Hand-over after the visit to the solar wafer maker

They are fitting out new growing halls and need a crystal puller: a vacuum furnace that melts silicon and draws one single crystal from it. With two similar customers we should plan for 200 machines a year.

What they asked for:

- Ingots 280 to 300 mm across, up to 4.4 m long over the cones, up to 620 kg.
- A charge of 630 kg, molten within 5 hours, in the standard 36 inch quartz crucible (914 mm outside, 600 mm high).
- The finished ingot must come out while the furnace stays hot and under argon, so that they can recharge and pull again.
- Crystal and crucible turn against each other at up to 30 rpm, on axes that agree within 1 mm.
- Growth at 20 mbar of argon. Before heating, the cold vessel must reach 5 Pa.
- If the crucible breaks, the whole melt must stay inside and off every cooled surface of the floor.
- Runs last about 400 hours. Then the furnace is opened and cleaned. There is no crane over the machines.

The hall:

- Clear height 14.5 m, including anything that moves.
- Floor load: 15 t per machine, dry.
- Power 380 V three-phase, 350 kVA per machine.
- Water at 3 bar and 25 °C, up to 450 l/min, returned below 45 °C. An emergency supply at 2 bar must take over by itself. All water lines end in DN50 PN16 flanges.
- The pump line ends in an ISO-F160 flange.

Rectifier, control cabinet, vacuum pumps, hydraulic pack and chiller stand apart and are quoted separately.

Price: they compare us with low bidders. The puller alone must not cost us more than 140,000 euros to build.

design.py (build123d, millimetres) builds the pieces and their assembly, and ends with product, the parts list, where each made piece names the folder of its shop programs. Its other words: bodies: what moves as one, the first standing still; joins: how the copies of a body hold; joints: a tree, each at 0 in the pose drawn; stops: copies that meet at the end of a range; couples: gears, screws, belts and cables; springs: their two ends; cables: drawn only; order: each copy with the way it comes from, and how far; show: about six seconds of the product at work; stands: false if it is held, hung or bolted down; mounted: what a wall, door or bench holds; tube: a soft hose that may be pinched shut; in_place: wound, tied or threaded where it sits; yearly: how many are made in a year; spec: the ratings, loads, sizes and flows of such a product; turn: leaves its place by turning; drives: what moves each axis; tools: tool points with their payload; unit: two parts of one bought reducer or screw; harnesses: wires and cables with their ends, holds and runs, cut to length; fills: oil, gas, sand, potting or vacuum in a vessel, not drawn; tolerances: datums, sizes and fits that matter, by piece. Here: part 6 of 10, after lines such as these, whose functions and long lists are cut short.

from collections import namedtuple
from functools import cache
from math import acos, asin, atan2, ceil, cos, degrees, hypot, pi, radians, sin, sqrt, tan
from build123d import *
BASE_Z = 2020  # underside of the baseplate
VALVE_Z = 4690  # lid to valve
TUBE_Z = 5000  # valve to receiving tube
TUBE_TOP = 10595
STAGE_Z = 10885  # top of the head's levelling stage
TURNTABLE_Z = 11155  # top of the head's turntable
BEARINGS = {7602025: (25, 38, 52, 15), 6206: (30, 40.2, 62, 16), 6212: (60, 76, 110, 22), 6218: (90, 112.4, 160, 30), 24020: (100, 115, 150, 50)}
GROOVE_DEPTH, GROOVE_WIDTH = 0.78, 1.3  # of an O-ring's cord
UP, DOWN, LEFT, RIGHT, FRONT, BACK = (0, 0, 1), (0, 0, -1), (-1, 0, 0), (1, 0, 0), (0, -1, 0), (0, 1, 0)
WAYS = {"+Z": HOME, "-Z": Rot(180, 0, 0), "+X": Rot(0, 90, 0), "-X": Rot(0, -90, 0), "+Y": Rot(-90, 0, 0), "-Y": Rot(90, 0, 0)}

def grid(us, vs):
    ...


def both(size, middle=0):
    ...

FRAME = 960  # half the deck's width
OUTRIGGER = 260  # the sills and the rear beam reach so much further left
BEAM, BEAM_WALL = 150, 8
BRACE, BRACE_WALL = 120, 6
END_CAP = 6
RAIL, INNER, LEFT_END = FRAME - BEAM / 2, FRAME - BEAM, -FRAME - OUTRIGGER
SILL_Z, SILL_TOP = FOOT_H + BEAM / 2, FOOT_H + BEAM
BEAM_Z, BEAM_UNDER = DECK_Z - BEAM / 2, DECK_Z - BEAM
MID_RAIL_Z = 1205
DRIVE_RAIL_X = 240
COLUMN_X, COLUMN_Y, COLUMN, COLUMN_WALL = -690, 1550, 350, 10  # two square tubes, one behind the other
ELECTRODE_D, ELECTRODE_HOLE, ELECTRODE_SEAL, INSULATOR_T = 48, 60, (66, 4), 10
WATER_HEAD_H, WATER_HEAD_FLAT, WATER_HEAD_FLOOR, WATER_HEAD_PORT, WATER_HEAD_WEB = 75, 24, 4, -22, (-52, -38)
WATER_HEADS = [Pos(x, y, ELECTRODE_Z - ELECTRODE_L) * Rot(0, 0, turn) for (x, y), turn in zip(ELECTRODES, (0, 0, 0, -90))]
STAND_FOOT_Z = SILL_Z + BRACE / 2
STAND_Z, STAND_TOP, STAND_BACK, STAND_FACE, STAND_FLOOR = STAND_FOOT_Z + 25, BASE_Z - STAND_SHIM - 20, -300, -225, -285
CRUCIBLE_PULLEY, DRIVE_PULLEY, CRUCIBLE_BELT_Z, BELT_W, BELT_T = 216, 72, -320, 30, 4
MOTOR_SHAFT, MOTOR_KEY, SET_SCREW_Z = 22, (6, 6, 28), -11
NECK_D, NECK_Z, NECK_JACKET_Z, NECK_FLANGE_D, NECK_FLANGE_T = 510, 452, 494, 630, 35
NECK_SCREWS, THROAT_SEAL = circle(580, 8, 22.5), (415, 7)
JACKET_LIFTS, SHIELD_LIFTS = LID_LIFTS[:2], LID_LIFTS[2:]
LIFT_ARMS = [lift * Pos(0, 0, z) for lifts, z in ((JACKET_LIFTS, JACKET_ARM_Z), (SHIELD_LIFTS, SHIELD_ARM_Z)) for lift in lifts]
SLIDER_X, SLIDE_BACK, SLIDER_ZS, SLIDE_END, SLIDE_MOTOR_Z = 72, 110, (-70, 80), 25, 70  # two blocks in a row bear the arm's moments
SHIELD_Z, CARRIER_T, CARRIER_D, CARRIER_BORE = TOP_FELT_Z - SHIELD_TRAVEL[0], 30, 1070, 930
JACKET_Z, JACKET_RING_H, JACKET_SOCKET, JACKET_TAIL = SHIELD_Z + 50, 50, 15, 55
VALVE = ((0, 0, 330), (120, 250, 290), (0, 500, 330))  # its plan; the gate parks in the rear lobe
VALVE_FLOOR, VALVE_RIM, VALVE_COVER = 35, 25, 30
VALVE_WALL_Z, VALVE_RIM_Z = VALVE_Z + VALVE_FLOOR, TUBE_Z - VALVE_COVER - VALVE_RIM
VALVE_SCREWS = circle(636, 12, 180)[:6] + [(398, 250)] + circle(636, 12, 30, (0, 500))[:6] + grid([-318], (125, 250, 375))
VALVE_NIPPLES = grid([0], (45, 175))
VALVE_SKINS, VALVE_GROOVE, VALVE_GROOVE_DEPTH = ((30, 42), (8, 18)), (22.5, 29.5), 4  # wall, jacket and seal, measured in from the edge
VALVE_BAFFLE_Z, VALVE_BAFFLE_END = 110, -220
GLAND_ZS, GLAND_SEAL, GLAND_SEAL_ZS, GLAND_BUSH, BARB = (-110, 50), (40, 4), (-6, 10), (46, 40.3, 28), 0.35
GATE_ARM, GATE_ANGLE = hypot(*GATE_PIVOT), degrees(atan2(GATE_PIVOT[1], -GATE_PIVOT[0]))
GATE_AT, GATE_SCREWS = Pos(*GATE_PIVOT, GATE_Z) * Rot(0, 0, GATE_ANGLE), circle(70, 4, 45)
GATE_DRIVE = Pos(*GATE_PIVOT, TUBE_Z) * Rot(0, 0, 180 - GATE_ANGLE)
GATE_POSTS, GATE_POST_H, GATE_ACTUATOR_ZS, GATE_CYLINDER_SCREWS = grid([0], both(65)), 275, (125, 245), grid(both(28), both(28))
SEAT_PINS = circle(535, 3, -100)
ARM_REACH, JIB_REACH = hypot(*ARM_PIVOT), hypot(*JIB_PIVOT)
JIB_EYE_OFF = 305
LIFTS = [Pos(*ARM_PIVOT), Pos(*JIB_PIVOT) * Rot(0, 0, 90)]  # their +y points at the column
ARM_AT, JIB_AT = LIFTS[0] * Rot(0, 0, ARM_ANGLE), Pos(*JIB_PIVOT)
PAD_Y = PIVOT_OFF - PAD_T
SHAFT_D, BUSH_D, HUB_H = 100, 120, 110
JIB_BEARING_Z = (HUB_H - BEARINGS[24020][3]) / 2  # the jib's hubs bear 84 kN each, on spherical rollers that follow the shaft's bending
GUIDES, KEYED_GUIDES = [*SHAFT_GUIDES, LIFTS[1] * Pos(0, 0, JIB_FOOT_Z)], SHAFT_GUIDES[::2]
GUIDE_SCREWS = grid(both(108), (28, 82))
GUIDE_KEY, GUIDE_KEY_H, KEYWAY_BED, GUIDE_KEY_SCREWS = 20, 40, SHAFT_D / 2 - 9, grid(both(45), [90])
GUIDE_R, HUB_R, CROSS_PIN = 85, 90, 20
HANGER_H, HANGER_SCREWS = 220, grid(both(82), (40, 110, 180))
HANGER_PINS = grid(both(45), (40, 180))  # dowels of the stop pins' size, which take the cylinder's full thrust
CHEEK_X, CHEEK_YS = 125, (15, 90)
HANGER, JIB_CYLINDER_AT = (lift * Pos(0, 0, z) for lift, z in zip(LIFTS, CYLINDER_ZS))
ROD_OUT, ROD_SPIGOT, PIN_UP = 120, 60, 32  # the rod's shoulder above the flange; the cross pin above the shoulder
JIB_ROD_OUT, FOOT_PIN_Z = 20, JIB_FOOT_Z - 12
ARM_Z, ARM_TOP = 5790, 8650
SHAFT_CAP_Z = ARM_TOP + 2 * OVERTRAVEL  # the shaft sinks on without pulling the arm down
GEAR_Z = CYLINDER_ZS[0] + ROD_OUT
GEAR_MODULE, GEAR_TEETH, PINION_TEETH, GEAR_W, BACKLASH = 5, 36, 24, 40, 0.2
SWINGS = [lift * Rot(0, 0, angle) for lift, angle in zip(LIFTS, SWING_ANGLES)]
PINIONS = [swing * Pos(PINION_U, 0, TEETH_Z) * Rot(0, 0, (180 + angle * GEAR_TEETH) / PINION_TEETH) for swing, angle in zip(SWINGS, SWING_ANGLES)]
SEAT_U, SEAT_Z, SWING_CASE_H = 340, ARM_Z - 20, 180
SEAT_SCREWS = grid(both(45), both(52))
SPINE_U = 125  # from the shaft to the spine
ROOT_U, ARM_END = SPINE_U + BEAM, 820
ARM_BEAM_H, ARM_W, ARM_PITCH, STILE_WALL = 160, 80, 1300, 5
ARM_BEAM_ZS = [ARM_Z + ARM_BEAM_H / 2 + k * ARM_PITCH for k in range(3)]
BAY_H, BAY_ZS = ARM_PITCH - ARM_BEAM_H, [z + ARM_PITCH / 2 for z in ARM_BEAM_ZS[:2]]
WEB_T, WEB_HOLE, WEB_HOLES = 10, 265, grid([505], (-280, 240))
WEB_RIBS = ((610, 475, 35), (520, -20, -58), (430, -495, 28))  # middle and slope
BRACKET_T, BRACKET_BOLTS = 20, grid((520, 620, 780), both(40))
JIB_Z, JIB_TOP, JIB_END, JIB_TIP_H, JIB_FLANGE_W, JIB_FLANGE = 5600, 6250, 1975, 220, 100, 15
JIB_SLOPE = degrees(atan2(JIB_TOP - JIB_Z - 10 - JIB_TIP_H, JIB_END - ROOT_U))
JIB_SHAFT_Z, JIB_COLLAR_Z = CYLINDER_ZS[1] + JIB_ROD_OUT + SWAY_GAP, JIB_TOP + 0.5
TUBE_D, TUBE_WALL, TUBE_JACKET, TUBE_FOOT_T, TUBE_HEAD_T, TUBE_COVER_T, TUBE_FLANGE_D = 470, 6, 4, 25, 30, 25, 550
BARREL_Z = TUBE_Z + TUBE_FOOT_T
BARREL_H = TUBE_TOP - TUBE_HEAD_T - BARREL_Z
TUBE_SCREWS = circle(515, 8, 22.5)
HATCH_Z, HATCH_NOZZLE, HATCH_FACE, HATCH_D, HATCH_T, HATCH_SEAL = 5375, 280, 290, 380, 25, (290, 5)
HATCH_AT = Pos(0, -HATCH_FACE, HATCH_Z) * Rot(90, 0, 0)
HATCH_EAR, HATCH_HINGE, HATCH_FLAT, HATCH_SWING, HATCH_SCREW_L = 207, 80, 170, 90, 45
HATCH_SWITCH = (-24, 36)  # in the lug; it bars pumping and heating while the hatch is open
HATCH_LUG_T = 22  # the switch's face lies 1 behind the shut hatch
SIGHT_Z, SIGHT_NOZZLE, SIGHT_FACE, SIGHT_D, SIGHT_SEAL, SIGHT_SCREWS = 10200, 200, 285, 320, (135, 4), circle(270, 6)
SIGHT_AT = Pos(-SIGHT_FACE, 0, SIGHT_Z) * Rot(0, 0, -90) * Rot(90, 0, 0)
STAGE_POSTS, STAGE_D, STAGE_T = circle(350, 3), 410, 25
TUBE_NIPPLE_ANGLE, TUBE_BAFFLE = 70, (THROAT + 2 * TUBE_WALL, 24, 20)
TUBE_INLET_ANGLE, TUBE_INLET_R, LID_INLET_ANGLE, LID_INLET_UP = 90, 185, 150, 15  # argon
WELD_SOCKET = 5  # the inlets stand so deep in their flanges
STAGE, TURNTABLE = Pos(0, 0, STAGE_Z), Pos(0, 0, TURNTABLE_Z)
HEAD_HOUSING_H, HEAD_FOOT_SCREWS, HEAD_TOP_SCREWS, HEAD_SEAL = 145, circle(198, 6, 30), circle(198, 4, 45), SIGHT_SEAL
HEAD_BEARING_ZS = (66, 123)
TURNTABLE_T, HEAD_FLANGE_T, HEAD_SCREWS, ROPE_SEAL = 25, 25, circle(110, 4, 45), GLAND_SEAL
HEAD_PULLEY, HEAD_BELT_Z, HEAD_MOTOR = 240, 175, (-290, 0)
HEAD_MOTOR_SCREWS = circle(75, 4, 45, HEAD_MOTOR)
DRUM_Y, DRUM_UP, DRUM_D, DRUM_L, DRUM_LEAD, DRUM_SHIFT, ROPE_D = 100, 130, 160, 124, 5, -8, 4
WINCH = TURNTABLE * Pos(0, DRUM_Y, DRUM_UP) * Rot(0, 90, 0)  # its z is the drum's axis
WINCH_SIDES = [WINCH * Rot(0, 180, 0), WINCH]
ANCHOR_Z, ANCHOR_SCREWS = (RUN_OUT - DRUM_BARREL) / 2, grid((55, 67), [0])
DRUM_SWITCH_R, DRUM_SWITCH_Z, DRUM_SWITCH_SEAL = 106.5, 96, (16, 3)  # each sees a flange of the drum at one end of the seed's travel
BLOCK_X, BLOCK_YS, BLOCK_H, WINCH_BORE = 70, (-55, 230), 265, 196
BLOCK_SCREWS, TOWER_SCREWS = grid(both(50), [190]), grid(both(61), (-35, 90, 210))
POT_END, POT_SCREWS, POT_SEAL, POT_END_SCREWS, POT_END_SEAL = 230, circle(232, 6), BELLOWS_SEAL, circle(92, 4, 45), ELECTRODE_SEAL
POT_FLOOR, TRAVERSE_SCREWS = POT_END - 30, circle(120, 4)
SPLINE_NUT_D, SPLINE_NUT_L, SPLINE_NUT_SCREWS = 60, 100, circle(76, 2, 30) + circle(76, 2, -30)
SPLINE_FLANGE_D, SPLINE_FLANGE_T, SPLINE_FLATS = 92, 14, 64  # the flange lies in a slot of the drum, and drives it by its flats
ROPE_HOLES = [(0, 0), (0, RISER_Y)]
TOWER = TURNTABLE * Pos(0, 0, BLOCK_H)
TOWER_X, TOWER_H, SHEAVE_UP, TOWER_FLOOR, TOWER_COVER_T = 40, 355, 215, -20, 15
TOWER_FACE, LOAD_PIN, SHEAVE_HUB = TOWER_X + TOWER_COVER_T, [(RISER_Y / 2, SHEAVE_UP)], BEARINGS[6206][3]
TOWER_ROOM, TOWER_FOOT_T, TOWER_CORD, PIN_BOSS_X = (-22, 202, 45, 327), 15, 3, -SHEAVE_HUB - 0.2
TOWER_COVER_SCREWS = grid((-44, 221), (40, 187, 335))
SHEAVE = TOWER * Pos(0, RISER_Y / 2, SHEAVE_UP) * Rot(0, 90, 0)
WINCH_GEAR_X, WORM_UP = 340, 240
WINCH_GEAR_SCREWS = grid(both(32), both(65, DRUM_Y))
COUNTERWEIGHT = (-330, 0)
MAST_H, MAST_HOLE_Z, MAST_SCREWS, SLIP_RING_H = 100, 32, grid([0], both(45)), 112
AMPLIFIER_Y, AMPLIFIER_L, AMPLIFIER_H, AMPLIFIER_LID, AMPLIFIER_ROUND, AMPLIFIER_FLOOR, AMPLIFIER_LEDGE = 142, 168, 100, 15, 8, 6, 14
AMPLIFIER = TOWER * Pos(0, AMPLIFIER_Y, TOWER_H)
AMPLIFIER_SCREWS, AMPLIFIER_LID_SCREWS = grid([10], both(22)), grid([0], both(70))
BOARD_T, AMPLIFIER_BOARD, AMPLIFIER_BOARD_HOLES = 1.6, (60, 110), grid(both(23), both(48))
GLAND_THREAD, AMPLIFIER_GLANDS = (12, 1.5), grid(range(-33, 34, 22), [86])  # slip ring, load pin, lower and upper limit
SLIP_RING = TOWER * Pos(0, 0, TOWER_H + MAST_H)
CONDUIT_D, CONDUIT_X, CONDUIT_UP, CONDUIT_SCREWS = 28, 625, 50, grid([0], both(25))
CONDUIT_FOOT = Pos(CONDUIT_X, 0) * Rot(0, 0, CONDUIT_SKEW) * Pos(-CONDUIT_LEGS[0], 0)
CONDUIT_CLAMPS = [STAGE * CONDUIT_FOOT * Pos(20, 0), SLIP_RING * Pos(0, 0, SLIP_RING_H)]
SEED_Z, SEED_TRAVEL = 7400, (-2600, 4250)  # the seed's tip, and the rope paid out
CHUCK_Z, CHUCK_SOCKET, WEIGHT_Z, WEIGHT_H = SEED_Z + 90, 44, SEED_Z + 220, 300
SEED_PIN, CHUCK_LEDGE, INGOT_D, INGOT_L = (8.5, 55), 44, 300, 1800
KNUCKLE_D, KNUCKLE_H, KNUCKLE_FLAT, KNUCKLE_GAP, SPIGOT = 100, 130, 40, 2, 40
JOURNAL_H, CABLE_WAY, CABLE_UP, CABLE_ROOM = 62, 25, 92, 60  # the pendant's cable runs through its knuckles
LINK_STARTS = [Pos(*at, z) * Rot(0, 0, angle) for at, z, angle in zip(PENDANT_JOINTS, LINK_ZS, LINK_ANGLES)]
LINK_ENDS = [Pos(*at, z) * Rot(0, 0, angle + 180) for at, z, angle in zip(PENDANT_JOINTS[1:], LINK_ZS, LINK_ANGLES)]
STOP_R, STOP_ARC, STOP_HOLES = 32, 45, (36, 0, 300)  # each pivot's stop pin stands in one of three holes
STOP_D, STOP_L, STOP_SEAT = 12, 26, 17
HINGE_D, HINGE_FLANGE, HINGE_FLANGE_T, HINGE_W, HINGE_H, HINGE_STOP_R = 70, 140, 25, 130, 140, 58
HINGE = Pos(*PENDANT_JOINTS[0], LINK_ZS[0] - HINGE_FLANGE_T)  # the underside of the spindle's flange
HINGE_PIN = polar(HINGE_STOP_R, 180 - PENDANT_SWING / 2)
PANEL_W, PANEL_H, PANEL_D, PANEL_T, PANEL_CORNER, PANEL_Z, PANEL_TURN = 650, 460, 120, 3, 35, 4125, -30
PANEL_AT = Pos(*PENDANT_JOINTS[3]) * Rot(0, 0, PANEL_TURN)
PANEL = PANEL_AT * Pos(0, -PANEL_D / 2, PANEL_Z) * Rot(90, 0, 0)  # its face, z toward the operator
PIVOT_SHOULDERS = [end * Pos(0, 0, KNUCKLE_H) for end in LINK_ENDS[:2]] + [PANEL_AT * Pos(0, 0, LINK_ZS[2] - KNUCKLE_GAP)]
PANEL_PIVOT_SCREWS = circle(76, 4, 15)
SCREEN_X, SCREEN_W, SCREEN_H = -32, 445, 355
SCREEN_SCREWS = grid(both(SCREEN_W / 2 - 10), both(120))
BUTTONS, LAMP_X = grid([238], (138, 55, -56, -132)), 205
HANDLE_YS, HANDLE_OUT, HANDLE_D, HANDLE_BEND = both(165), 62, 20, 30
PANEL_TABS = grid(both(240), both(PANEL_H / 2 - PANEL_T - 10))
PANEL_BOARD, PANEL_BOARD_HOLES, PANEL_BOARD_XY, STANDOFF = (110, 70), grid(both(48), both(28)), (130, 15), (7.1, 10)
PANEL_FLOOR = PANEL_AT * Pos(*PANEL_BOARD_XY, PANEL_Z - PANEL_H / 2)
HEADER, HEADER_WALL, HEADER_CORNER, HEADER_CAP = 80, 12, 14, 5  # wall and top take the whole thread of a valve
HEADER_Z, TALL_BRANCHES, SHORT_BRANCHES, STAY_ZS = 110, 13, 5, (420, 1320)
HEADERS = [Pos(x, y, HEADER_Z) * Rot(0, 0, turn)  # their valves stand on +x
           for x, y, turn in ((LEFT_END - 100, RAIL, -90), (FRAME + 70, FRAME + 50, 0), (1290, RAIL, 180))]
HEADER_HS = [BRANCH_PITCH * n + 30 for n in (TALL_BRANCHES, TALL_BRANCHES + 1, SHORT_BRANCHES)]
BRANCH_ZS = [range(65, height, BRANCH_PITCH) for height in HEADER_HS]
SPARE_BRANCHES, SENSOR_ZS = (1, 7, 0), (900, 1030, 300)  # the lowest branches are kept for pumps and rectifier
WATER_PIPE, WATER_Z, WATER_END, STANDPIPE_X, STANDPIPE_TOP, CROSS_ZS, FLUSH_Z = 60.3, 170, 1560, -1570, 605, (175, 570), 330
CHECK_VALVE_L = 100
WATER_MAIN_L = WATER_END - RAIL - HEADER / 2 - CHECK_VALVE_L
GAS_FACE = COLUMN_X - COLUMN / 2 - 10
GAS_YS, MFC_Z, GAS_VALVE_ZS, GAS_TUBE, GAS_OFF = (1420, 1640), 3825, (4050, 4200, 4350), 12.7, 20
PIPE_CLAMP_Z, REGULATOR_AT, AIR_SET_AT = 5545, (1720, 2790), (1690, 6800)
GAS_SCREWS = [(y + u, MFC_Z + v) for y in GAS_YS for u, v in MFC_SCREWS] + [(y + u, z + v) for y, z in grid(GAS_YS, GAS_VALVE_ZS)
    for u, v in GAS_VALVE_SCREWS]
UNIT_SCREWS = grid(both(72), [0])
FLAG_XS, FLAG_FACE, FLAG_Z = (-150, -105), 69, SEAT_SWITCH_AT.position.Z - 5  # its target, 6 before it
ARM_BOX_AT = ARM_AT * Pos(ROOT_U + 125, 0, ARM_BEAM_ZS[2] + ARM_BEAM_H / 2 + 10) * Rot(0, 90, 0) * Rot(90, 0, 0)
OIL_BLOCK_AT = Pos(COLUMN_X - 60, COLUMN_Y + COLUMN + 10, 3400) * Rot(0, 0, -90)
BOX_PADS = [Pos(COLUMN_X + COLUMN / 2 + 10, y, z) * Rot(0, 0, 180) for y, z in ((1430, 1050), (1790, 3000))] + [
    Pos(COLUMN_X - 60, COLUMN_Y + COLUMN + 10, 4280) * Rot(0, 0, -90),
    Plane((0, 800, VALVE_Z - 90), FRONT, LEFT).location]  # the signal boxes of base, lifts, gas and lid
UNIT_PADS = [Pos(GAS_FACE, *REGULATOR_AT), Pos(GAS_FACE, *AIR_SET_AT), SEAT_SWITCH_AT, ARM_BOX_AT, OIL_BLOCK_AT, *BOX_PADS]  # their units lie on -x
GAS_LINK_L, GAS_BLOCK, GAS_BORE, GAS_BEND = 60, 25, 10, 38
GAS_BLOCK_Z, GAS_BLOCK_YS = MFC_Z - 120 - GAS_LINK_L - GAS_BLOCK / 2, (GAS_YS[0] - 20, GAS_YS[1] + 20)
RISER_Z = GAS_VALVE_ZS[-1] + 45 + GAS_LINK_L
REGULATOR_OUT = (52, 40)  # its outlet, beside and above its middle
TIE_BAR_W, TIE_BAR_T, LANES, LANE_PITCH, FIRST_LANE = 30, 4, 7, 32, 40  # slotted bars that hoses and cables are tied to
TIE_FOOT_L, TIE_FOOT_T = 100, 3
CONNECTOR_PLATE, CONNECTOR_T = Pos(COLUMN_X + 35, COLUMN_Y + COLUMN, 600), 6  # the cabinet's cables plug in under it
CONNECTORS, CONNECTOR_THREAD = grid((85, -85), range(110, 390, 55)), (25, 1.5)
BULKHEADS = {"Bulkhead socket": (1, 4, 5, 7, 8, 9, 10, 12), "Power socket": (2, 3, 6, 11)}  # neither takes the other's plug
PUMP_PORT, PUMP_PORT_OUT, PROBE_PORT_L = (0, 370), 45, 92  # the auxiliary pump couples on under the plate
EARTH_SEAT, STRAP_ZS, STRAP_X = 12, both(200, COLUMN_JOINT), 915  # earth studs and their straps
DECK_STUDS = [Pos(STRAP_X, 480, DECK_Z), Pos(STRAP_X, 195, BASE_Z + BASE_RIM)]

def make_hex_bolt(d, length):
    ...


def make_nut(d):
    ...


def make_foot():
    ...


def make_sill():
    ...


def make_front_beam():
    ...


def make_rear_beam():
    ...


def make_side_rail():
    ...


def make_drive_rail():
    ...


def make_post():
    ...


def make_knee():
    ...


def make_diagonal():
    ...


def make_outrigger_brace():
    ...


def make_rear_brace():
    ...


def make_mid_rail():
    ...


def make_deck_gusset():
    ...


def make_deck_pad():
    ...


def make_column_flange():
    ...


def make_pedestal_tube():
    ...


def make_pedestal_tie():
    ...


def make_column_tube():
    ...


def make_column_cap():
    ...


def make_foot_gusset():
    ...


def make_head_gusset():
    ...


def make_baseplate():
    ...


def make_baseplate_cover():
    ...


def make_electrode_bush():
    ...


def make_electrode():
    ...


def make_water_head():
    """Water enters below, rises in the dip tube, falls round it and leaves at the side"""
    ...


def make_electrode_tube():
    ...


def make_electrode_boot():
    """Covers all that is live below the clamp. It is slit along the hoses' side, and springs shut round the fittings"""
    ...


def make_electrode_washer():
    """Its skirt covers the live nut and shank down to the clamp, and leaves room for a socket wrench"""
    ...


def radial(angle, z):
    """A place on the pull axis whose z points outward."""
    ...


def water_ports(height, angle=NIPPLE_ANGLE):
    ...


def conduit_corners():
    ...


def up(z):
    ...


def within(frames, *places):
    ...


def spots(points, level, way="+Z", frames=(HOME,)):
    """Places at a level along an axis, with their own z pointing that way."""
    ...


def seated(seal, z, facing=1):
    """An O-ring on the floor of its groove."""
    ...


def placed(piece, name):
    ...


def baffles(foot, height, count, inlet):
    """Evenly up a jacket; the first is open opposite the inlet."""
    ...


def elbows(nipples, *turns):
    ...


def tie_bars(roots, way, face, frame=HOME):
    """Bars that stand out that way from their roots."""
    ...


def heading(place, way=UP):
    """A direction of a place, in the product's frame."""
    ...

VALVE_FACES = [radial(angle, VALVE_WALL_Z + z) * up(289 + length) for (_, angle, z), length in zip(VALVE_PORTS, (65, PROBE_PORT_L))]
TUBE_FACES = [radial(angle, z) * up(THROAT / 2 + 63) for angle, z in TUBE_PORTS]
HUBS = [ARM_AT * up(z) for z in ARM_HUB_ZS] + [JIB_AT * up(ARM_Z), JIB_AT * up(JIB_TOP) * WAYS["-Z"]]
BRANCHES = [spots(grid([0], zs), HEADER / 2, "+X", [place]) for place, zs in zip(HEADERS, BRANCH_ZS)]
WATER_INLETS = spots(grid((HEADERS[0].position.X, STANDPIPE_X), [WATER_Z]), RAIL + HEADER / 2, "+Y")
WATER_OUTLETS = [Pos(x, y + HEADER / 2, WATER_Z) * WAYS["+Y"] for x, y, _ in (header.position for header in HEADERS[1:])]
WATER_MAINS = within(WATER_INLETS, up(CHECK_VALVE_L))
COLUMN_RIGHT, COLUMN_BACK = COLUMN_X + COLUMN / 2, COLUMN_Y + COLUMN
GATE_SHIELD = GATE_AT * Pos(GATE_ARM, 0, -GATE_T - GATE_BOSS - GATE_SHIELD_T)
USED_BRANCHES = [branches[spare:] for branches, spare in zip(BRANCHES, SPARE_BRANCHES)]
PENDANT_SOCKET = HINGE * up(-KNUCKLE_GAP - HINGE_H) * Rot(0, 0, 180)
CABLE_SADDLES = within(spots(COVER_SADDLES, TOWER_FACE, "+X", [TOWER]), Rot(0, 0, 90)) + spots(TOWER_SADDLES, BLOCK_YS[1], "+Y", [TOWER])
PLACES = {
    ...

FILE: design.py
    "Shield carrier": [up(SHIELD_Z)],
    "Heat shield": [up(SHIELD_Z)],
    "Shield felt": [up(SHIELD_Z)],
    "Shield liner": [up(SHIELD_Z)],
    "Throat seal": [seated(THROAT_SEAL, z) for z in (VALVE_Z, VALVE_WALL_Z, TUBE_Z, TUBE_TOP)],
    "Neck screw": spots(NECK_SCREWS, VALVE_Z - NECK_FLANGE_T, "-Z"),
    "Valve floor": [up(VALVE_Z)],
    "Valve wall": [up(VALVE_WALL_Z)],
    "Valve jacket": [up(VALVE_WALL_Z)],
    "Valve baffle": [up(VALVE_WALL_Z + VALVE_BAFFLE_Z)],
    "Valve nipple": spots(VALVE_NIPPLES, sum(VALVE[2]) - 14, "+Y", [up(VALVE_WALL_Z)]),
    "Relief port": VALVE_FACES[:1],
    "Vent port": VALVE_FACES[1:],
    "Valve rim": [up(VALVE_RIM_Z)],
    "Valve seal": [up(VALVE_RIM_Z + VALVE_RIM - 4)],
    "Valve cover": [up(TUBE_Z)],
    "Valve screw": spots(VALVE_SCREWS, TUBE_Z),
    "Seat pin": spots(SEAT_PINS, TUBE_Z),
    "Gate gland": [GATE_DRIVE],
    "Gland bush": within([GATE_DRIVE], up(GLAND_ZS[0]), up(GLAND_ZS[1] - GLAND_BUSH[2])),
    "Gland seal": within([GATE_DRIVE], *map(up, GLAND_SEAL_ZS)),
    "Gate": [GATE_AT * Pos(GATE_ARM, 0)],
    "Gate shield": [GATE_SHIELD],
    "Gate shield screw": [GATE_SHIELD * WAYS["-Z"]],
    "Gate arm": [GATE_AT],
    "Gate screw": spots(GATE_SCREWS, 20, frames=[GATE_AT * Pos(GATE_ARM, 0)]),
    "Gate spindle": [GATE_AT],
    "Gate post": spots(GATE_POSTS, 0, frames=[GATE_DRIVE]),
    "Gate actuator": [GATE_DRIVE],
    "Gate actuator hub": [GATE_DRIVE * up(GATE_ACTUATOR_ZS[0] - 10)],
    "Gate yoke": [GATE_DRIVE * up(GATE_POST_H)],
    "Gate yoke screw": spots(GATE_POSTS, GATE_POST_H + 15, frames=[GATE_DRIVE]) + spots(GATE_CYLINDER_SCREWS, GATE_POST_H, "-Z", [GATE_DRIVE]),
    "Gate cylinder": [GATE_DRIVE * up(GATE_POST_H + 15)],
    "Gate cylinder rod": [GATE_DRIVE * up(GATE_ACTUATOR_ZS[1])],
    # Lifts, swing arm and jib
    "Guide pad": within(GUIDES, Pos(0, PAD_Y)),
    "Hanger pad": [HANGER * Pos(0, PAD_Y)],
    "Lower guide": GUIDES[::2],
    "Upper guide": GUIDES[1::2],
    "Guide bush": within(GUIDES, up(HUB_H / 2)),
    "Shaft bush": HUBS[:3],
    "Jib bearing outer": within(HUBS[3:], up(JIB_BEARING_Z)),
    "Jib bearing inner": within(HUBS[3:], up(JIB_BEARING_Z)),
    "Grease nipple": spots([(0, HUB_H / 2)], -GUIDE_R, "-X", GUIDES) + spots([(0, HUB_H / 2)], -HUB_R, "-X", HUBS)
        + spots([(0, HUB_H / 2)], -HINGE_FLANGE / 2, "-X", [PENDANT_SOCKET]),
    "Guide screw": spots(GUIDE_SCREWS, PAD_Y - 30, "-Y", GUIDES),
    "Guide key": within(KEYED_GUIDES, up(-GUIDE_KEY_H)),
    "Guide key screw": spots(GUIDE_KEY_SCREWS, -GUIDE_KEY_H / 2, "-Z", KEYED_GUIDES),
    "Hanger plate": [HANGER * Pos(0, PAD_Y - 30)],
    "Hanger cheek": spots(grid(both(CHEEK_X), [0]), 0, frames=[HANGER]),
    "Hanger screw": spots(HANGER_SCREWS, PAD_Y - 30, "-Y", [HANGER]),
    "Hanger pin": spots(HANGER_PINS, PAD_Y - STOP_L / 2, "+Y", [HANGER]),
    "Tube cylinder": [HANGER],
    "Tube cylinder rod": [HANGER],
    "Jib cylinder": [JIB_CYLINDER_AT],
    "Jib cylinder rod": [JIB_CYLINDER_AT],
    "Cylinder screw": spots(grid(both(CHEEK_X), CHEEK_YS), -25, "-Z", [HANGER]),
    "Tube lift shaft": [LIFTS[0] * up(GEAR_Z)],
    "Jib lift shaft": [LIFTS[1] * up(JIB_SHAFT_Z)],
    "Shaft cap": [LIFTS[0] * up(SHAFT_CAP_Z)],
    "Shaft cap screw": [LIFTS[0] * up(SHAFT_CAP_Z + 30)],
    "Jib collar": [LIFTS[1] * up(JIB_COLLAR_Z)],
    "Swing gear": within(LIFTS, up(GEAR_Z)),
    "Shaft pin": spots([(0, GEAR_Z + PIN_UP)], -65, "+X", LIFTS) + spots([(0, JIB_COLLAR_Z + PIN_UP)], -65, "+X", LIFTS[1:]),
    "Rod pin": spots([(0, JIB_SHAFT_Z + PIN_UP)], -65, "+X", LIFTS[1:]),
    "Foot pin": spots([(0, FOOT_PIN_Z)], -65, "+X", LIFTS[1:]),
    "Thrust race": within(LIFTS, up(ARM_Z - 25)),
    "Thrust washer": within(LIFTS, up(ARM_Z - 25)),
    "Swing pinion": PINIONS,
    "Swing gearbox": within(SWINGS, Pos(SEAT_U, 0, SEAT_Z)),
    "Swing output": PINIONS,
    "Pinion key": within(PINIONS, up(GEAR_W / 2)),
    "Drive seat": within(SWINGS, Pos(SEAT_U, 0, SEAT_Z)),
    "Swing drive screw": spots(SEAT_SCREWS, SEAT_Z - 20, "-Z", within(SWINGS, Pos(SEAT_U, 0))),
    "Thrust hub": HUBS[:1],
    "Swing hub": HUBS[1:3],
    "Jib hub": HUBS[3:],
    "Seat flag": [LIFTS[0] * up(FLAG_Z)],
    "Arm spine": [ARM_AT * Pos(SPINE_U + BEAM / 2, 0, ARM_Z)],
    "Spine cap": [ARM_AT * Pos(SPINE_U + BEAM / 2, 0, ARM_TOP), *[JIB_AT * Pos(SPINE_U + BEAM / 2, 0, z) for z in (JIB_TOP, JIB_Z - END_CAP)]],
    "Arm beam": spots(grid([0], ARM_BEAM_ZS), ROOT_U, "+X", [ARM_AT]),
    "Arm stile": [ARM_AT * Pos(ARM_END - ARM_W / 2, 0, z - BAY_H / 2) for z in BAY_ZS],
    "Arm web": spots(grid([0], BAY_ZS), WEB_T / 2, "-Y", [ARM_AT]),
    "Web rib": [ARM_AT * Pos(u, v, bay + z) * Rot(0, -slope, 0) for bay in BAY_ZS for v in both(WEB_T / 2 + 10) for u, z, slope in WEB_RIBS],
    "Jib spine": [JIB_AT * Pos(SPINE_U + BEAM / 2, 0, JIB_Z)],
    "Jib web": spots([(0, JIB_Z)], 10, "-Y", [JIB_AT]),
    "Jib sole": [JIB_AT * Pos(ROOT_U, 0, JIB_Z)],
    "Jib flange": [JIB_AT * Pos(ROOT_U, 0, JIB_TOP - 10 - JIB_FLANGE) * Rot(0, JIB_SLOPE, 0)],
    "Jib eye": spots(grid(both(JIB_EYE_OFF, JIB_REACH), [JIB_Z]), -10, "+Y", [JIB_AT]),
    "Jib tail": [JIB_AT * up(ARM_Z)],
    # Receiving tube
    "Tube foot": [up(TUBE_Z)],
    "Tube wall": [up(BARREL_Z)],
    "Tube jacket": [up(BARREL_Z)],
    "Tube baffle": baffles(BARREL_Z, BARREL_H, 7, TUBE_NIPPLE_ANGLE),
    "Tube port": TUBE_FACES,
    "Pump valve": TUBE_FACES[1:],
    "Tube inlet": [radial(TUBE_INLET_ANGLE, TUBE_TOP + TUBE_COVER_T / 2) * up(TUBE_FLANGE_D / 2 - WELD_SOCKET + GAS_LINK_L) * WAYS["-Z"]],
    "Tube nipple": [radial(angle, BARREL_Z + z) * up(TUBE_D / 2 - 8) for _, angle, z in water_ports(BARREL_H, TUBE_NIPPLE_ANGLE)],
    "Tube flange": [up(TUBE_TOP)],
    "Tube cover": [up(TUBE_TOP)],
    "Tube cover screw": spots(TUBE_SCREWS, TUBE_TOP + 20),
    "Tube bracket": spots(grid([0], ARM_BEAM_ZS), -ARM_W / 2, "-Y", [ARM_AT]),
    "Bracket bolt": spots([(u, beam + z) for beam in ARM_BEAM_ZS for u, z in BRACKET_BOLTS], -ARM_W / 2 - BRACKET_T, "-Y", [ARM_AT]),
    "Nut plate": spots(grid([0], ARM_BEAM_ZS), BEAM_WALL - ARM_W / 2, "-Y", [ARM_AT]),
    "Hatch nozzle": [HATCH_AT],
    "Hatch seal": [HATCH_AT * seated(HATCH_SEAL, 0)],
    "Hatch fork": [HATCH_AT * Pos(-HATCH_EAR, 0)],
    "Hatch pin": spots([(-HATCH_EAR, HATCH_T / 2)], -70, "+Y", [HATCH_AT]),
    "Hatch lug": [HATCH_AT * Pos(HATCH_EAR, 0)],
    "Hatch": [HATCH_AT],
    "Hatch screw": [HATCH_AT * Pos(HATCH_EAR, 0, HATCH_T)],
    "Hatch switch": [HATCH_AT * Pos(HATCH_EAR, 0) * Pos(*HATCH_SWITCH, -HATCH_LUG_T) * WAYS["-Z"]],
    "Sight nozzle": [SIGHT_AT],
    "Sight seal": [SIGHT_AT * seated(SIGHT_SEAL, 0)],
    "Sight pane": [SIGHT_AT],
    "Sight cushion": [SIGHT_AT],
    "Sight ring": [SIGHT_AT],
    "Sight screw": spots(SIGHT_SCREWS, 14, frames=[SIGHT_AT]),
    # Pull head
    "Stage post": spots(STAGE_POSTS, TUBE_TOP + TUBE_COVER_T),
    "Levelling nut": spots(STAGE_POSTS, STAGE_Z - STAGE_T, "-Z") + spots(STAGE_POSTS, STAGE_Z),
    "Stage bellows": [up(TUBE_TOP + TUBE_COVER_T)],
    "Stage": [STAGE],
    "Stage seal": [seated(HEAD_SEAL, STAGE_Z)],
    "Head housing": [STAGE],
    "Head housing screw": spots(HEAD_FOOT_SCREWS, -STAGE_T, "-Z", [STAGE]),
    "Head seal": [STAGE],
    "Head bearing outer": [STAGE * up(z) for z in HEAD_BEARING_ZS],
    "Head bearing inner": [STAGE * up(z) for z in HEAD_BEARING_ZS],
    "Head spacer": [STAGE * up(HEAD_BEARING_ZS[0] + BEARINGS[6212][3])],
    "Head nut": [STAGE * up(HEAD_BEARING_ZS[0] - 11)],
    "Head shaft": [STAGE],
    "Rope guide": [STAGE * up(2)],
    "Head pulley": [STAGE * up(HEAD_BELT_Z)],
    "Head screw": spots(HEAD_SCREWS, HEAD_BELT_Z + 10, "-Z", [STAGE]),
    "Head motor plate": [STAGE * up(HEAD_HOUSING_H)],
    "Head plate screw": spots(HEAD_TOP_SCREWS, HEAD_HOUSING_H - 14, "-Z", [STAGE]),
    "Head motor": [STAGE * Pos(*HEAD_MOTOR, HEAD_HOUSING_H)],
    "Head motor shaft": [STAGE * Pos(*HEAD_MOTOR, HEAD_HOUSING_H)],
    "Head motor key": [STAGE * Pos(*HEAD_MOTOR, HEAD_BELT_Z + BELT_W / 2)],
    "Head motor screw": spots(HEAD_MOTOR_SCREWS, HEAD_HOUSING_H + 12, frames=[STAGE]),
    "Head drive pulley": [STAGE * Pos(*HEAD_MOTOR, HEAD_BELT_Z)],
    "Head belt": [STAGE * up(HEAD_BELT_Z)],
    "Head set screw": spots([(0, SET_SCREW_Z)], -MOTOR_SHAFT / 2 - 10, "-X", [STAGE * Pos(*HEAD_MOTOR, HEAD_BELT_Z)]),
    "Turntable": [TURNTABLE],
    "Rope seal": [seated(ROPE_SEAL, z) for z in (TURNTABLE_Z - TURNTABLE_T, TURNTABLE_Z)]
        + within(spots(ROPE_HOLES, 0, frames=[TOWER]), seated(ROPE_SEAL, 0)),
    "Block screw": spots(BLOCK_SCREWS, -TURNTABLE_T, "-Z", [TURNTABLE]),
    "Counterweight": [TURNTABLE * Pos(*COUNTERWEIGHT)],
    "Counterweight screw": spots([COUNTERWEIGHT], -TURNTABLE_T, "-Z", [TURNTABLE]),
    "Winch block": [TURNTABLE],
    "Winch pot": WINCH_SIDES,
    "Pot seal": within(WINCH_SIDES, seated(POT_SEAL, BLOCK_X, -1)),
    "Pot end seal": within(WINCH_SIDES, seated(POT_END_SEAL, POT_END)),
    "Pot screw": spots(POT_SCREWS, BLOCK_X + 15, frames=WINCH_SIDES),
    "Pot end screw": spots(POT_END_SCREWS, POT_END + 12, frames=WINCH_SIDES),
    "Pot cap": [WINCH_SIDES[0] * up(POT_END)],
    "Winch seal": [WINCH * up(POT_END)],
    "Winch bearing outer": within(WINCH_SIDES, up(POT_FLOOR)),
    "Winch bearing inner": within(WINCH_SIDES, up(POT_FLOOR)),
    "Spline shaft": [WINCH],
    "Spline nut": [WINCH * up(DRUM_SHIFT + DRUM_L / 2 - SPLINE_FLANGE_T)],
    "Spline nut screw": spots(SPLINE_NUT_SCREWS, DRUM_SHIFT + DRUM_L / 2, frames=[WINCH]),
    "Drum": [WINCH * up(DRUM_SHIFT)],
    "Anchor screw": spots(ANCHOR_SCREWS, DRUM_SHIFT + ANCHOR_Z - ROPE_D / 2 - 10, "-Z", [WINCH]),
    "Drum switch": spots([(0, DRUM_SWITCH_Z)], DRUM_SWITCH_R, "+Y", WINCH_SIDES),
    "Drum switch seal": within(spots([(0, DRUM_SWITCH_Z)], DRUM_SWITCH_R, "+Y", WINCH_SIDES), seated(DRUM_SWITCH_SEAL, 0)),
    "Traverse nut": [WINCH * up(-POT_FLOOR)],
    "Traverse screw": spots(TRAVERSE_SCREWS, 12 - POT_FLOOR, frames=[WINCH]),
    "Winch gearbox": [TURNTABLE * Pos(WINCH_GEAR_X, 0)],
    "Winch motor": [TURNTABLE * Pos(WINCH_GEAR_X, -190, WORM_UP) * WAYS["-Y"] * Rot(0, 0, -90)],
    "Winch output": [WINCH * up(WINCH_GEAR_X - 52)],
    "Winch gearbox screw": spots(WINCH_GEAR_SCREWS, -TURNTABLE_T, "-Z", [TURNTABLE * Pos(WINCH_GEAR_X, 0)]),
    "Tower": [TOWER],
    "Tower screw": spots(TOWER_SCREWS, TOWER_FOOT_T, frames=[TOWER]),
    "Tower seal": [TOWER * Pos(TOWER_X - (1 - GROOVE_DEPTH) * TOWER_CORD, 0)],
    "Tower cover": [TOWER * Pos(TOWER_X, 0)],
    "Tower cover screw": spots(TOWER_COVER_SCREWS, TOWER_FACE, "+X", [TOWER]),
    "Load pin": [SHEAVE],
    "Load pin seal": [SHEAVE * seated(POT_END_SEAL, TOWER_FACE)],
    "Load pin screw": spots(POT_END_SCREWS, TOWER_FACE + 6, frames=[SHEAVE]),
    "Sheave": [SHEAVE],
    "Sheave bearing outer": [SHEAVE * up(-SHEAVE_HUB), SHEAVE],
    "Sheave bearing inner": [SHEAVE * up(-SHEAVE_HUB), SHEAVE],
    "Mast": [TOWER * up(TOWER_H)],
    "Mast screw": spots(MAST_SCREWS, TOWER_H + 12, frames=[TOWER]),
    "Amplifier box": [AMPLIFIER],
    "Amplifier board": [AMPLIFIER * up(AMPLIFIER_LEDGE)],
    "Amplifier lid": [AMPLIFIER * up(AMPLIFIER_H)],
    "Cable gland": spots(AMPLIFIER_GLANDS, TOWER_X, "+X", [AMPLIFIER]),
    "Cable saddle": CABLE_SADDLES,
    "Amplifier screw": spots(AMPLIFIER_SCREWS, AMPLIFIER_FLOOR, frames=[AMPLIFIER]),
    "Amplifier board screw": spots(AMPLIFIER_BOARD_HOLES, AMPLIFIER_LEDGE + BOARD_T, frames=[AMPLIFIER]),
    "Amplifier lid screw": spots(AMPLIFIER_LID_SCREWS, AMPLIFIER_H + 5, frames=[AMPLIFIER]),
    "Saddle screw": within(CABLE_SADDLES, up(3)),
    "Slip ring": [SLIP_RING],
    "Slip ring rotor": [SLIP_RING],
    "Conduit": [up(STAGE_Z + CONDUIT_UP)],
    "Conduit clamp": CONDUIT_CLAMPS,
    "Conduit bush": within([up(STAGE_Z + CONDUIT_UP)], CONDUIT_FOOT * WAYS["-X"], Pos(conduit_corners()[-1]) * WAYS["-X"]),
    "Conduit screw": spots(CONDUIT_SCREWS, 15, frames=CONDUIT_CLAMPS),
    "Conduit set screw": within(CONDUIT_CLAMPS, up(CONDUIT_UP + 24)),
    "Seed weight": [up(WEIGHT_Z)],
    "Seed chuck": [up(CHUCK_Z)],
    "Seed pin": spots([SEED_PIN], -25, "+Y", [up(CHUCK_Z)]),
    "Chuck ring": [up(CHUCK_Z + CHUCK_LEDGE)],
    "Crystal": [up(SEED_Z)],
    # Pendant, water headers and gas panel
    "Pendant bracket": spots([(0, HINGE_H / 2)], HINGE_FLANGE / 2, "+X", [PENDANT_SOCKET]),
    "Pendant socket": [PENDANT_SOCKET],
    "Pendant spindle": [HINGE],
    "Hinge stop": [HINGE * Pos(*HINGE_PIN, STOP_SEAT - STOP_L)],
    "Hinge circlip": [PENDANT_SOCKET * WAYS["-Z"]],

    "Pendant sleeve": LINK_STARTS + LINK_ENDS[2:],
    "Pendant pivot": LINK_ENDS[:2],
    "Panel pivot": [PANEL_AT * up(PANEL_Z + PANEL_H / 2)],
    "Friction washer": PIVOT_SHOULDERS,
    "Stop pin": [shoulder * Pos(*polar(STOP_R, angle), -STOP_SEAT) for shoulder, angle in zip(PIVOT_SHOULDERS, STOP_HOLES)],
    "Pivot cap": within(LINK_STARTS + LINK_ENDS[2:], up(KNUCKLE_H)),
    "Circlip": within(PIVOT_SHOULDERS, up(KNUCKLE_GAP + JOURNAL_H)),
    "Pendant beam": spots([(0, KNUCKLE_H / 2)], KNUCKLE_FLAT, "+X", LINK_STARTS[:1]),
    "Pendant link": spots([(0, KNUCKLE_H / 2)], KNUCKLE_FLAT, "+X", LINK_STARTS[1:2]),
    "Pendant fore link": spots([(0, KNUCKLE_H / 2)], KNUCKLE_FLAT, "+X", LINK_STARTS[2:]),
    "Panel rim": [PANEL],
    "Panel face": [PANEL],
    "Panel back": [PANEL * up(-PANEL_D)],
    "Panel tab": spots(PANEL_TABS, PANEL_T - PANEL_D, frames=[PANEL]),
    "Standoff": spots(PANEL_BOARD_HOLES, 0, frames=[PANEL_FLOOR]),
    "Panel board": [PANEL_FLOOR * up(STANDOFF[1])],
    "Panel board screw": spots(PANEL_BOARD_HOLES, STANDOFF[1] + BOARD_T, frames=[PANEL_FLOOR]),
    "Panel back screw": spots(PANEL_TABS, -PANEL_D, "-Z", [PANEL]),
    "Panel pivot screw": spots(PANEL_PIVOT_SCREWS, PANEL_Z + PANEL_H / 2 - PANEL_T, "-Z", [PANEL_AT]),
    "Touch screen": [PANEL * Pos(SCREEN_X, 0)],
    "Screen screw": spots(SCREEN_SCREWS, -PANEL_T, "-Z", [PANEL * Pos(SCREEN_X, 0)]),
    "Power lamp": [PANEL * Pos(*BUTTONS[0])],
    "Reset button": [PANEL * Pos(*BUTTONS[1])],
    "Start button": [PANEL * Pos(*BUTTONS[2])],
    "Stop button": [PANEL * Pos(*BUTTONS[3])],
    "Signal lamp": [PANEL_AT * Pos(LAMP_X, 0, PANEL_Z + PANEL_H / 2)],
    "Button nut": spots(BUTTONS, -PANEL_T, "-Z", [PANEL]) + spots([(LAMP_X, 0)], PANEL_Z + PANEL_H / 2 - PANEL_T, "-Z", [PANEL_AT]),
    "Panel handle": [PANEL * Rot(0, 0, turn) * Pos(PANEL_W / 2, 0, -PANEL_D / 2) for turn in (0, 180)],
    "Handle screw": spots(grid(HANDLE_YS, [-PANEL_D / 2]), PANEL_W / 2 - PANEL_T, "-X", [PANEL, PANEL * Rot(0, 0, 180)]),
    "Supply header": HEADERS[:1],
    "Return header": HEADERS[1:2],
    "Electrode header": HEADERS[2:],
    "Water sensor": [header * Pos(0, -HEADER / 2, z) * WAYS["-Y"] for header, z in zip(HEADERS, SENSOR_ZS)],
    "Header cap": within(HEADERS, up(-HEADER_CAP)),
    "Header top": [place * up(height) for place, height in zip(HEADERS, HEADER_HS)],
    "Safety valve": [Pos(place.position) * up(height + HEADER_WALL) for place, height in zip(HEADERS, HEADER_HS)],
    "Header stay": [Pos(LEFT_END, RAIL, z) * Rot(0, 0, 180) for z in STAY_ZS],
    "Header arm": [Pos(FRAME, RAIL, HEADER_Z + z) for z in (8, 408)] + spots(grid([INNER], STAY_ZS), FRAME, "+Y"),
    "Branch valve": USED_BRANCHES[0],
    "Flow monitor": USED_BRANCHES[1] + USED_BRANCHES[2],
    "Spare valve": [spot for branches, spare in zip(BRANCHES, SPARE_BRANCHES) for spot in branches[:spare]]
        + spots([(0, BRANCH_ZS[2][0])], -HEADER / 2, "-X", HEADERS[2:]) + spots([(RAIL, FLUSH_Z)], STANDPIPE_X + HEADER / 2, "+X"),
    "Check valve": WATER_INLETS + WATER_OUTLETS,
    "Water main": WATER_MAINS,
    "Water flange": within(WATER_MAINS, up(WATER_MAIN_L - 10)) + within(WATER_OUTLETS, up(CHECK_VALVE_L - 10)),
    "Standpipe": [Pos(STANDPIPE_X, RAIL, HEADER_Z)],
    "Standpipe cap": [Pos(STANDPIPE_X, RAIL, z) for z in (HEADER_Z - HEADER_CAP, STANDPIPE_TOP)],
    "Cross pipe": spots(grid([RAIL], CROSS_ZS), STANDPIPE_X + HEADER / 2, "+X"),
    "Gas plate": [Pos(GAS_FACE, 0)],
    "Flow controller": [Pos(GAS_FACE, y, MFC_Z) for y in GAS_YS],
    "Gas valve": [Pos(GAS_FACE, y, z) for y, z in grid(GAS_YS, GAS_VALVE_ZS)],
    "Gas screw": spots(GAS_SCREWS, GAS_FACE - 6, "-X"),
    "Riser gland": [Pos(GAS_FACE - GAS_OFF, y, RISER_Z - GAS_LINK_L) for y in GAS_YS],
    "Gas riser": [Pos(GAS_FACE - GAS_OFF, y, RISER_Z) for y in GAS_YS],
    "Gas manifold": [Pos(GAS_FACE - GAS_OFF, 0, GAS_BLOCK_Z)],
    "Manifold gland": spots(grid([GAS_FACE - GAS_OFF], GAS_YS), GAS_BLOCK_Z + GAS_BLOCK / 2 + GAS_LINK_L, "-Z"),
    "Feed gland": [Pos(GAS_FACE - GAS_OFF, *REGULATOR_AT) * Pos(0, *REGULATOR_OUT)],
    "Gas feed": [Pos(GAS_FACE - GAS_OFF, GAS_BLOCK_YS[1], GAS_BLOCK_Z)],
    "Pipe bar": [Pos(GAS_FACE, 0, PIPE_CLAMP_Z)],
    "Unit pad": UNIT_PADS,
    "Unit screw": spots(UNIT_SCREWS, -6, "-X", UNIT_PADS),
    "Argon regulator": UNIT_PADS[:1],
    "Air regulator": UNIT_PADS[1:2],
    "Air filter bowl": [Pos(GAS_FACE - 41, AIR_SET_AT[0], AIR_SET_AT[1] - 180)],
    "Seat switch": UNIT_PADS[2:3],
    "Signal box": [ARM_BOX_AT, *BOX_PADS],
    "Connector plate": [CONNECTOR_PLATE],
    **{name: spots([CONNECTORS[k - 1] for k in numbers], 0, frames=[CONNECTOR_PLATE]) for name, numbers in BULKHEADS.items()},
    "Pump port": spots([PUMP_PORT], -PUMP_PORT_OUT, "-Z", [CONNECTOR_PLATE]),
    "Earth stud": spots(grid([COLUMN_X], (400, *STRAP_ZS)), COLUMN_BACK, "+Y") + DECK_STUDS,
    "Oil block": [OIL_BLOCK_AT],
    "Jacket nipple": within(LIFT_ARMS[:2], up(JACKET_TAIL)),
}

# Each circuit's hose elbows, inlet before outlet
ELBOWS = {
    "Baseplate elbow": elbows(PLACES["Baseplate nipple"], 180, 150),
    "Electrode elbow": within(WATER_HEADS, up(-WATER_HEAD_H) * Rot(0, 180, 0), Pos(WATER_HEAD_FLAT, 0, WATER_HEAD_PORT) * WAYS["+X"]),
    "Shell elbow": elbows(PLACES["Shell nipple"], 180, 180),
    "Tube elbow": elbows(PLACES["Tube nipple"], 90, -90),
}
# The circuits that the jib lifts away end in self-sealing couplings
COUPLINGS = {
    "Shell coupling": elbows(PLACES["Shell nipple"][2:], 180, 0),
    "Lid coupling": elbows(PLACES["Lid nipple"], 75, 120),
    "Valve coupling": elbows(PLACES["Valve nipple"], 90, 90),
    "Jacket coupling": elbows(PLACES["Jacket nipple"], 180, -30),
}

# Tie bars, by what they are welded to
TIE_BARS = {
    "Sill bar": tie_bars([(x, INNER + 20, SILL_TOP + TIE_BAR_T / 2) for x in both(DRIVE_RAIL_X)], FRONT, UP),
    "Side rail bar": tie_bars([(INNER + 35, 640, SILL_TOP)], UP, FRONT),
    "Front tray": tie_bars([(x, INNER, MID_RAIL_Z - 45) for x in (-560, 0, 620)], FRONT, UP),
    "Rail comb": tie_bars([(-640, INNER + 25, MID_RAIL_Z + BEAM / 2)], UP, FRONT),
    "Rear tray": tie_bars([(x, FRAME, MID_RAIL_Z + 50) for x in (-100, 450)], BACK, UP),
    "Baseplate bar": tie_bars([(430, 0, BASE_Z)], DOWN, RIGHT),
    "Post bar": tie_bars([(INNER + 25, INNER, 850)], FRONT, RIGHT),
    "Deck bar": tie_bars([(RAIL, FRAME, BEAM_Z - 25)], BACK, RIGHT),
    "Riser bar": tie_bars([(COLUMN_RIGHT, 1236, z) for z in (1700, 2400, 3100, 3650, 4100, 4500)], RIGHT, FRONT),
    "Column bar": tie_bars([(COLUMN_RIGHT - 45, COLUMN_BACK, z) for z in (1650, 3100, 4600, 6100, 7600)], BACK, RIGHT),
    "Column tray": tie_bars([(COLUMN_RIGHT, y, z) for y, z in ((1720, 4275), (1280, 4275), (1630, 8040))], RIGHT, UP),
    "Loop bar": tie_bars([(COLUMN_RIGHT, 1240, 7750)], RIGHT, FRONT),
    "Jib bar": tie_bars([(COLUMN_RIGHT - 25, COLUMN_BACK, 6350)], BACK, RIGHT),
    "Spine bar": tie_bars([(SPINE_U + BEAM / 2, BEAM / 2, z) for z in (7500, 8200)], BACK, RIGHT, ARM_AT),
    "Arm tray": tie_bars([(700, ARM_W / 2, ARM_BEAM_ZS[2] + 15)], BACK, UP, ARM_AT),
    "Tube bar": tie_bars([(TUBE_D / 2, 0, z) for z in (5750, 6900, 8050, 8950, 10050)], RIGHT, FRONT, Rot(0, 0, TUBE_NIPPLE_ANGLE + 3)),
}
TIE_TABS = {
    "Pedestal tab": tie_bars([(COLUMN_RIGHT, y, z) for y, z in ((1760, 850), (1280, 720), (1280, 1200))], RIGHT, UP),
    "Rail tab": tie_bars([(-DRIVE_RAIL_X - BRACE / 2, y, STAND_FOOT_Z - 20) for y in (500, 150)], LEFT, UP),
    "Stand tab": tie_bars([(STAND_BACK, 0, 800)], LEFT, BACK),
    "Post tab": tie_bars([(-RAIL - OUTRIGGER, FRAME, 1010), (RAIL, FRAME, 700)], BACK, UP),
    "Column tab": tie_bars([(COLUMN_X - COLUMN / 2, y, z) for y, z in ((1280, 7170), (1850, 6880), (1820, 4440), (1820, 4000))], LEFT, UP),
    "Gas tab": tie_bars([(GAS_FACE, GAS_YS[1] - 60, z - 85) for z in (*GAS_VALVE_ZS, GAS_VALVE_ZS[-1] + 150)], LEFT, UP),
    "Lift tab": [tab for lift in JACKET_LIFTS for tab in tie_bars([(SLIDE_BACK + 65, 0, 0)], DOWN, RIGHT, lift)],
    "Valve tab": tie_bars([(x, 590, VALVE_Z) for x in both(300)], DOWN, RIGHT),
    "Gate tab": tie_bars([(VALVE[2][2] - VALVE_SKINS[1][0], 0, VALVE_WALL_Z + 140)], RIGHT, FRONT, Pos(*VALVE[2][:2]) * Rot(0, 0, 60)),
    "Spine tab": tie_bars([(SPINE_U + BEAM / 2, BEAM / 2, z) for z in (6700, 5900)], BACK, RIGHT, ARM_AT),
    "Tube tab": tie_bars([(TUBE_D / 2, 0, 5600)], RIGHT, UP, Rot(0, 0, 20)),
}
PLACES |= ELBOWS | COUPLINGS | TIE_BARS | TIE_TABS

# Some of the bars that carry the main bundle, lie level or stand on a water jacket have a foot plate
ON_FEET = ("Column bar", "Column tray", "Baseplate bar", "Tube bar", "Spine tab", "Pedestal tab", "Column tab", "Tube tab", "Post tab")
TIE_FEET = {f"{key} foot": [bar * Rot(90 * (heading(bar) == UP), 90, 0) for bar in PLACES[key]] for key in ON_FEET}
PLACES |= TIE_FEET | {key: within(PLACES[key], Pos(TIE_FOOT_T, 0)) for key in ON_FEET}

# Pieces whose copies stand in several of those sets
SETS = {
    "Beam cap": ["Beam cap", "Spine cap"],
    "Water nipple": ["Baseplate nipple", "Shell nipple", "Lid nipple", "Valve nipple", "Tube nipple", "Jacket nipple"],
    "Hose elbow": list(ELBOWS),
    "Water coupling": list(COUPLINGS),
    "Tie bar": list(TIE_BARS),
    "Tie tab": list(TIE_TABS),
    "Tie foot": list(TIE_FEET),
    "KF50 port": ["Relief port", "Tube port"],
    "Lid port": ["Lid port", "Pyrometer port"],
    "Shaft key": ["Pinion key", "Spindle key"],
    "Shaft pin": ["Shaft pin", "Rod pin", "Foot pin"],
    "Shaft sleeve": ["Shaft sleeve", "Post sleeve"],
    "Stop pin": ["Stop pin", "Hinge stop", "Hanger pin"],
    "Pedestal tie": ["Pedestal tie", "Pendant bracket"],
    "Probe port": ["Probe port", "Vent port", "Pump port"],
    "Deck pad": ["Deck pad", "Stand pad"],
    "Proximity switch": ["Proximity switch", "Hatch switch"],
    "Gas gland": ["Manifold gland", "Riser gland", "Feed gland", "Lid inlet", "Tube inlet"],
    "Set screw M6x10": ["Conduit set screw", "Crucible set screw", "Head set screw", "Anchor screw"],
    "Drive pulley": ["Crucible drive pulley", "Head drive pulley"],
    "Motor key": ["Crucible motor key", "Head motor key"],
    "Claw": ["Shell claw", "Lid claw", "Joint claw"],
    "Shell lug": ["Shell lug", "Joint lug"],
    "Header cap": ["Header cap", "Standpipe cap"],
    "Nut M24": ["Column nut", "Rod nut", "Levelling nut"],
    "Winch bearing outer": ["Winch bearing outer", "Sheave bearing outer"],
    "Winch bearing inner": ["Winch bearing inner", "Sheave bearing inner"],
    "Rod seal": ["Rod seal", "Water head seal"],
    "O-ring 16x3": ["Throttle seal", "Drum switch seal"],
    "O-ring 40x4": ["Gland seal", "Rope seal"],
    "O-ring 66x4": ["Electrode seal", "Port seal", "Pot end seal", "Load pin seal"],
    "O-ring 135x4": ["Sight seal", "Stage seal"],
    "O-ring 202x5": ["Bellows seal", "Pot seal"],
    "Screw M4x10": ["Screen screw", "Amplifier board screw", "Saddle screw", "Panel board screw"],
    "Screw M6x14": ["Jacket slide screw", "Panel pivot screw", "Gas screw", "Unit screw", "Guard screw", "Load pin screw", "Amplifier screw",
        "Amplifier lid screw", "Terminal screw", "Gate shield screw", "Vane screw", "Panel back screw"],
    "Screw M6x25": ["Throttle motor screw", "Water union screw", "Shield slide screw", "Jacket arm screw", "Shield arm screw", "Pot screw",
        "Pot end screw", "Traverse screw", "Tower cover screw", "Mast screw", "Conduit screw", "Head motor screw"],
    "Screw M8x25": ["Ball nut screw", "Lift gearbox screw", "Head plate screw", "Tower screw", "Handle screw", "Rail screw", "Gate yoke screw",
        "Port screw", "Spline nut screw"],
    "Screw M8x40": ["Rail block screw", "Bellows screw", "Window screw", "Valve screw", "Head housing screw", "Block screw", "Winch gearbox screw",
        "Bus beam screw", "Bus bar screw", "Crucible motor screw"],
    "Screw M8x100": ["Head screw"],
    "Screw M10x35": ["Exhaust screw", "Swing drive screw", "Sight screw", "Gate screw", "Cleaning screw", "Spindle housing screw", "Post bottom screw",
        "Tube cover screw", "Screw block screw", "Post top screw", "Guide key screw"],
    "Screw M12x55": ["Nut bracket screw", "Neck screw", "Bus clamp screw"],
    "Screw M12x110": ["Shell claw screw", "Lid claw screw", "Joint claw screw"],
    "Screw M16x40": ["Baseplate screw", "Stand screw"],
    "Screw M16x55": ["Guide screw", "Hanger screw", "Shaft cap screw", "Counterweight screw", "Cylinder screw", "Bracket bolt"],
}

if __name__ == "__main__":
    assembly = Compound(children=[
        *placed(make_foot(), "Foot"),  # Foot
        *placed(make_sill(), "Sill"),  # Sill
        *placed(make_front_beam(), "Front beam"),  # Front beam
        *placed(make_rear_beam(), "Rear beam"),  # Rear beam
        *placed(make_side_rail(), "Side rail"),  # Side rail
        *placed(make_drive_rail(), "Drive rail"),  # Drive rail
        *placed(make_post(), "Post"),  # Post
        *placed(make_knee(), "Knee"),  # Knee
        *placed(make_diagonal(), "Diagonal"),  # Diagonal
        *placed(make_outrigger_brace(), "Outrigger brace"),  # Outrigger brace
        *placed(make_rear_brace(), "Rear brace"),  # Rear brace
        *placed(make_mid_rail(), "Mid rail"),  # Mid rail
        *placed(make_deck_gusset(), "Deck gusset"),  # Deck gusset
        *placed(make_deck_pad(), "Deck pad"),  # Deck pad
        *placed(make_column_flange(), "Column flange"),  # Column flange
        *placed(make_pedestal_tube(), "Pedestal tube"),  # Pedestal tube
        *placed(make_pedestal_tie(), "Pedestal tie"),  # Pedestal tie
        *placed(make_column_tube(), "Column tube"),  # Column tube
        *placed(make_column_cap(), "Column cap"),  # Column cap
        *placed(make_foot_gusset(), "Foot gusset"),  # Foot gusset
        *placed(make_head_gusset(), "Head gusset"),  # Head gusset
        *placed(make_hex_bolt(24, 110), "Column bolt"),  # Column bolt
        *placed(make_baseplate(), "Baseplate"),  # Baseplate
        *placed(make_baseplate_cover(), "Baseplate cover"),  # Baseplate cover
        *placed(make_electrode_boot(), "Electrode boot"),  # Electrode boot
        *placed(make_electrode_bush(), "Electrode bush"),  # Electrode bush
        *placed(make_electrode(), "Electrode"),  # Electrode
        *placed(make_electrode_washer(), "Electrode washer"),  # Electrode washer
        *placed(make_nut(ELECTRODE_D), "Electrode nut"),  # Electrode nut
        *placed(make_water_head(), "Water head"),  # Water head
        *placed(make_electrode_tube(), "Electrode tube"),  # Electrode tube
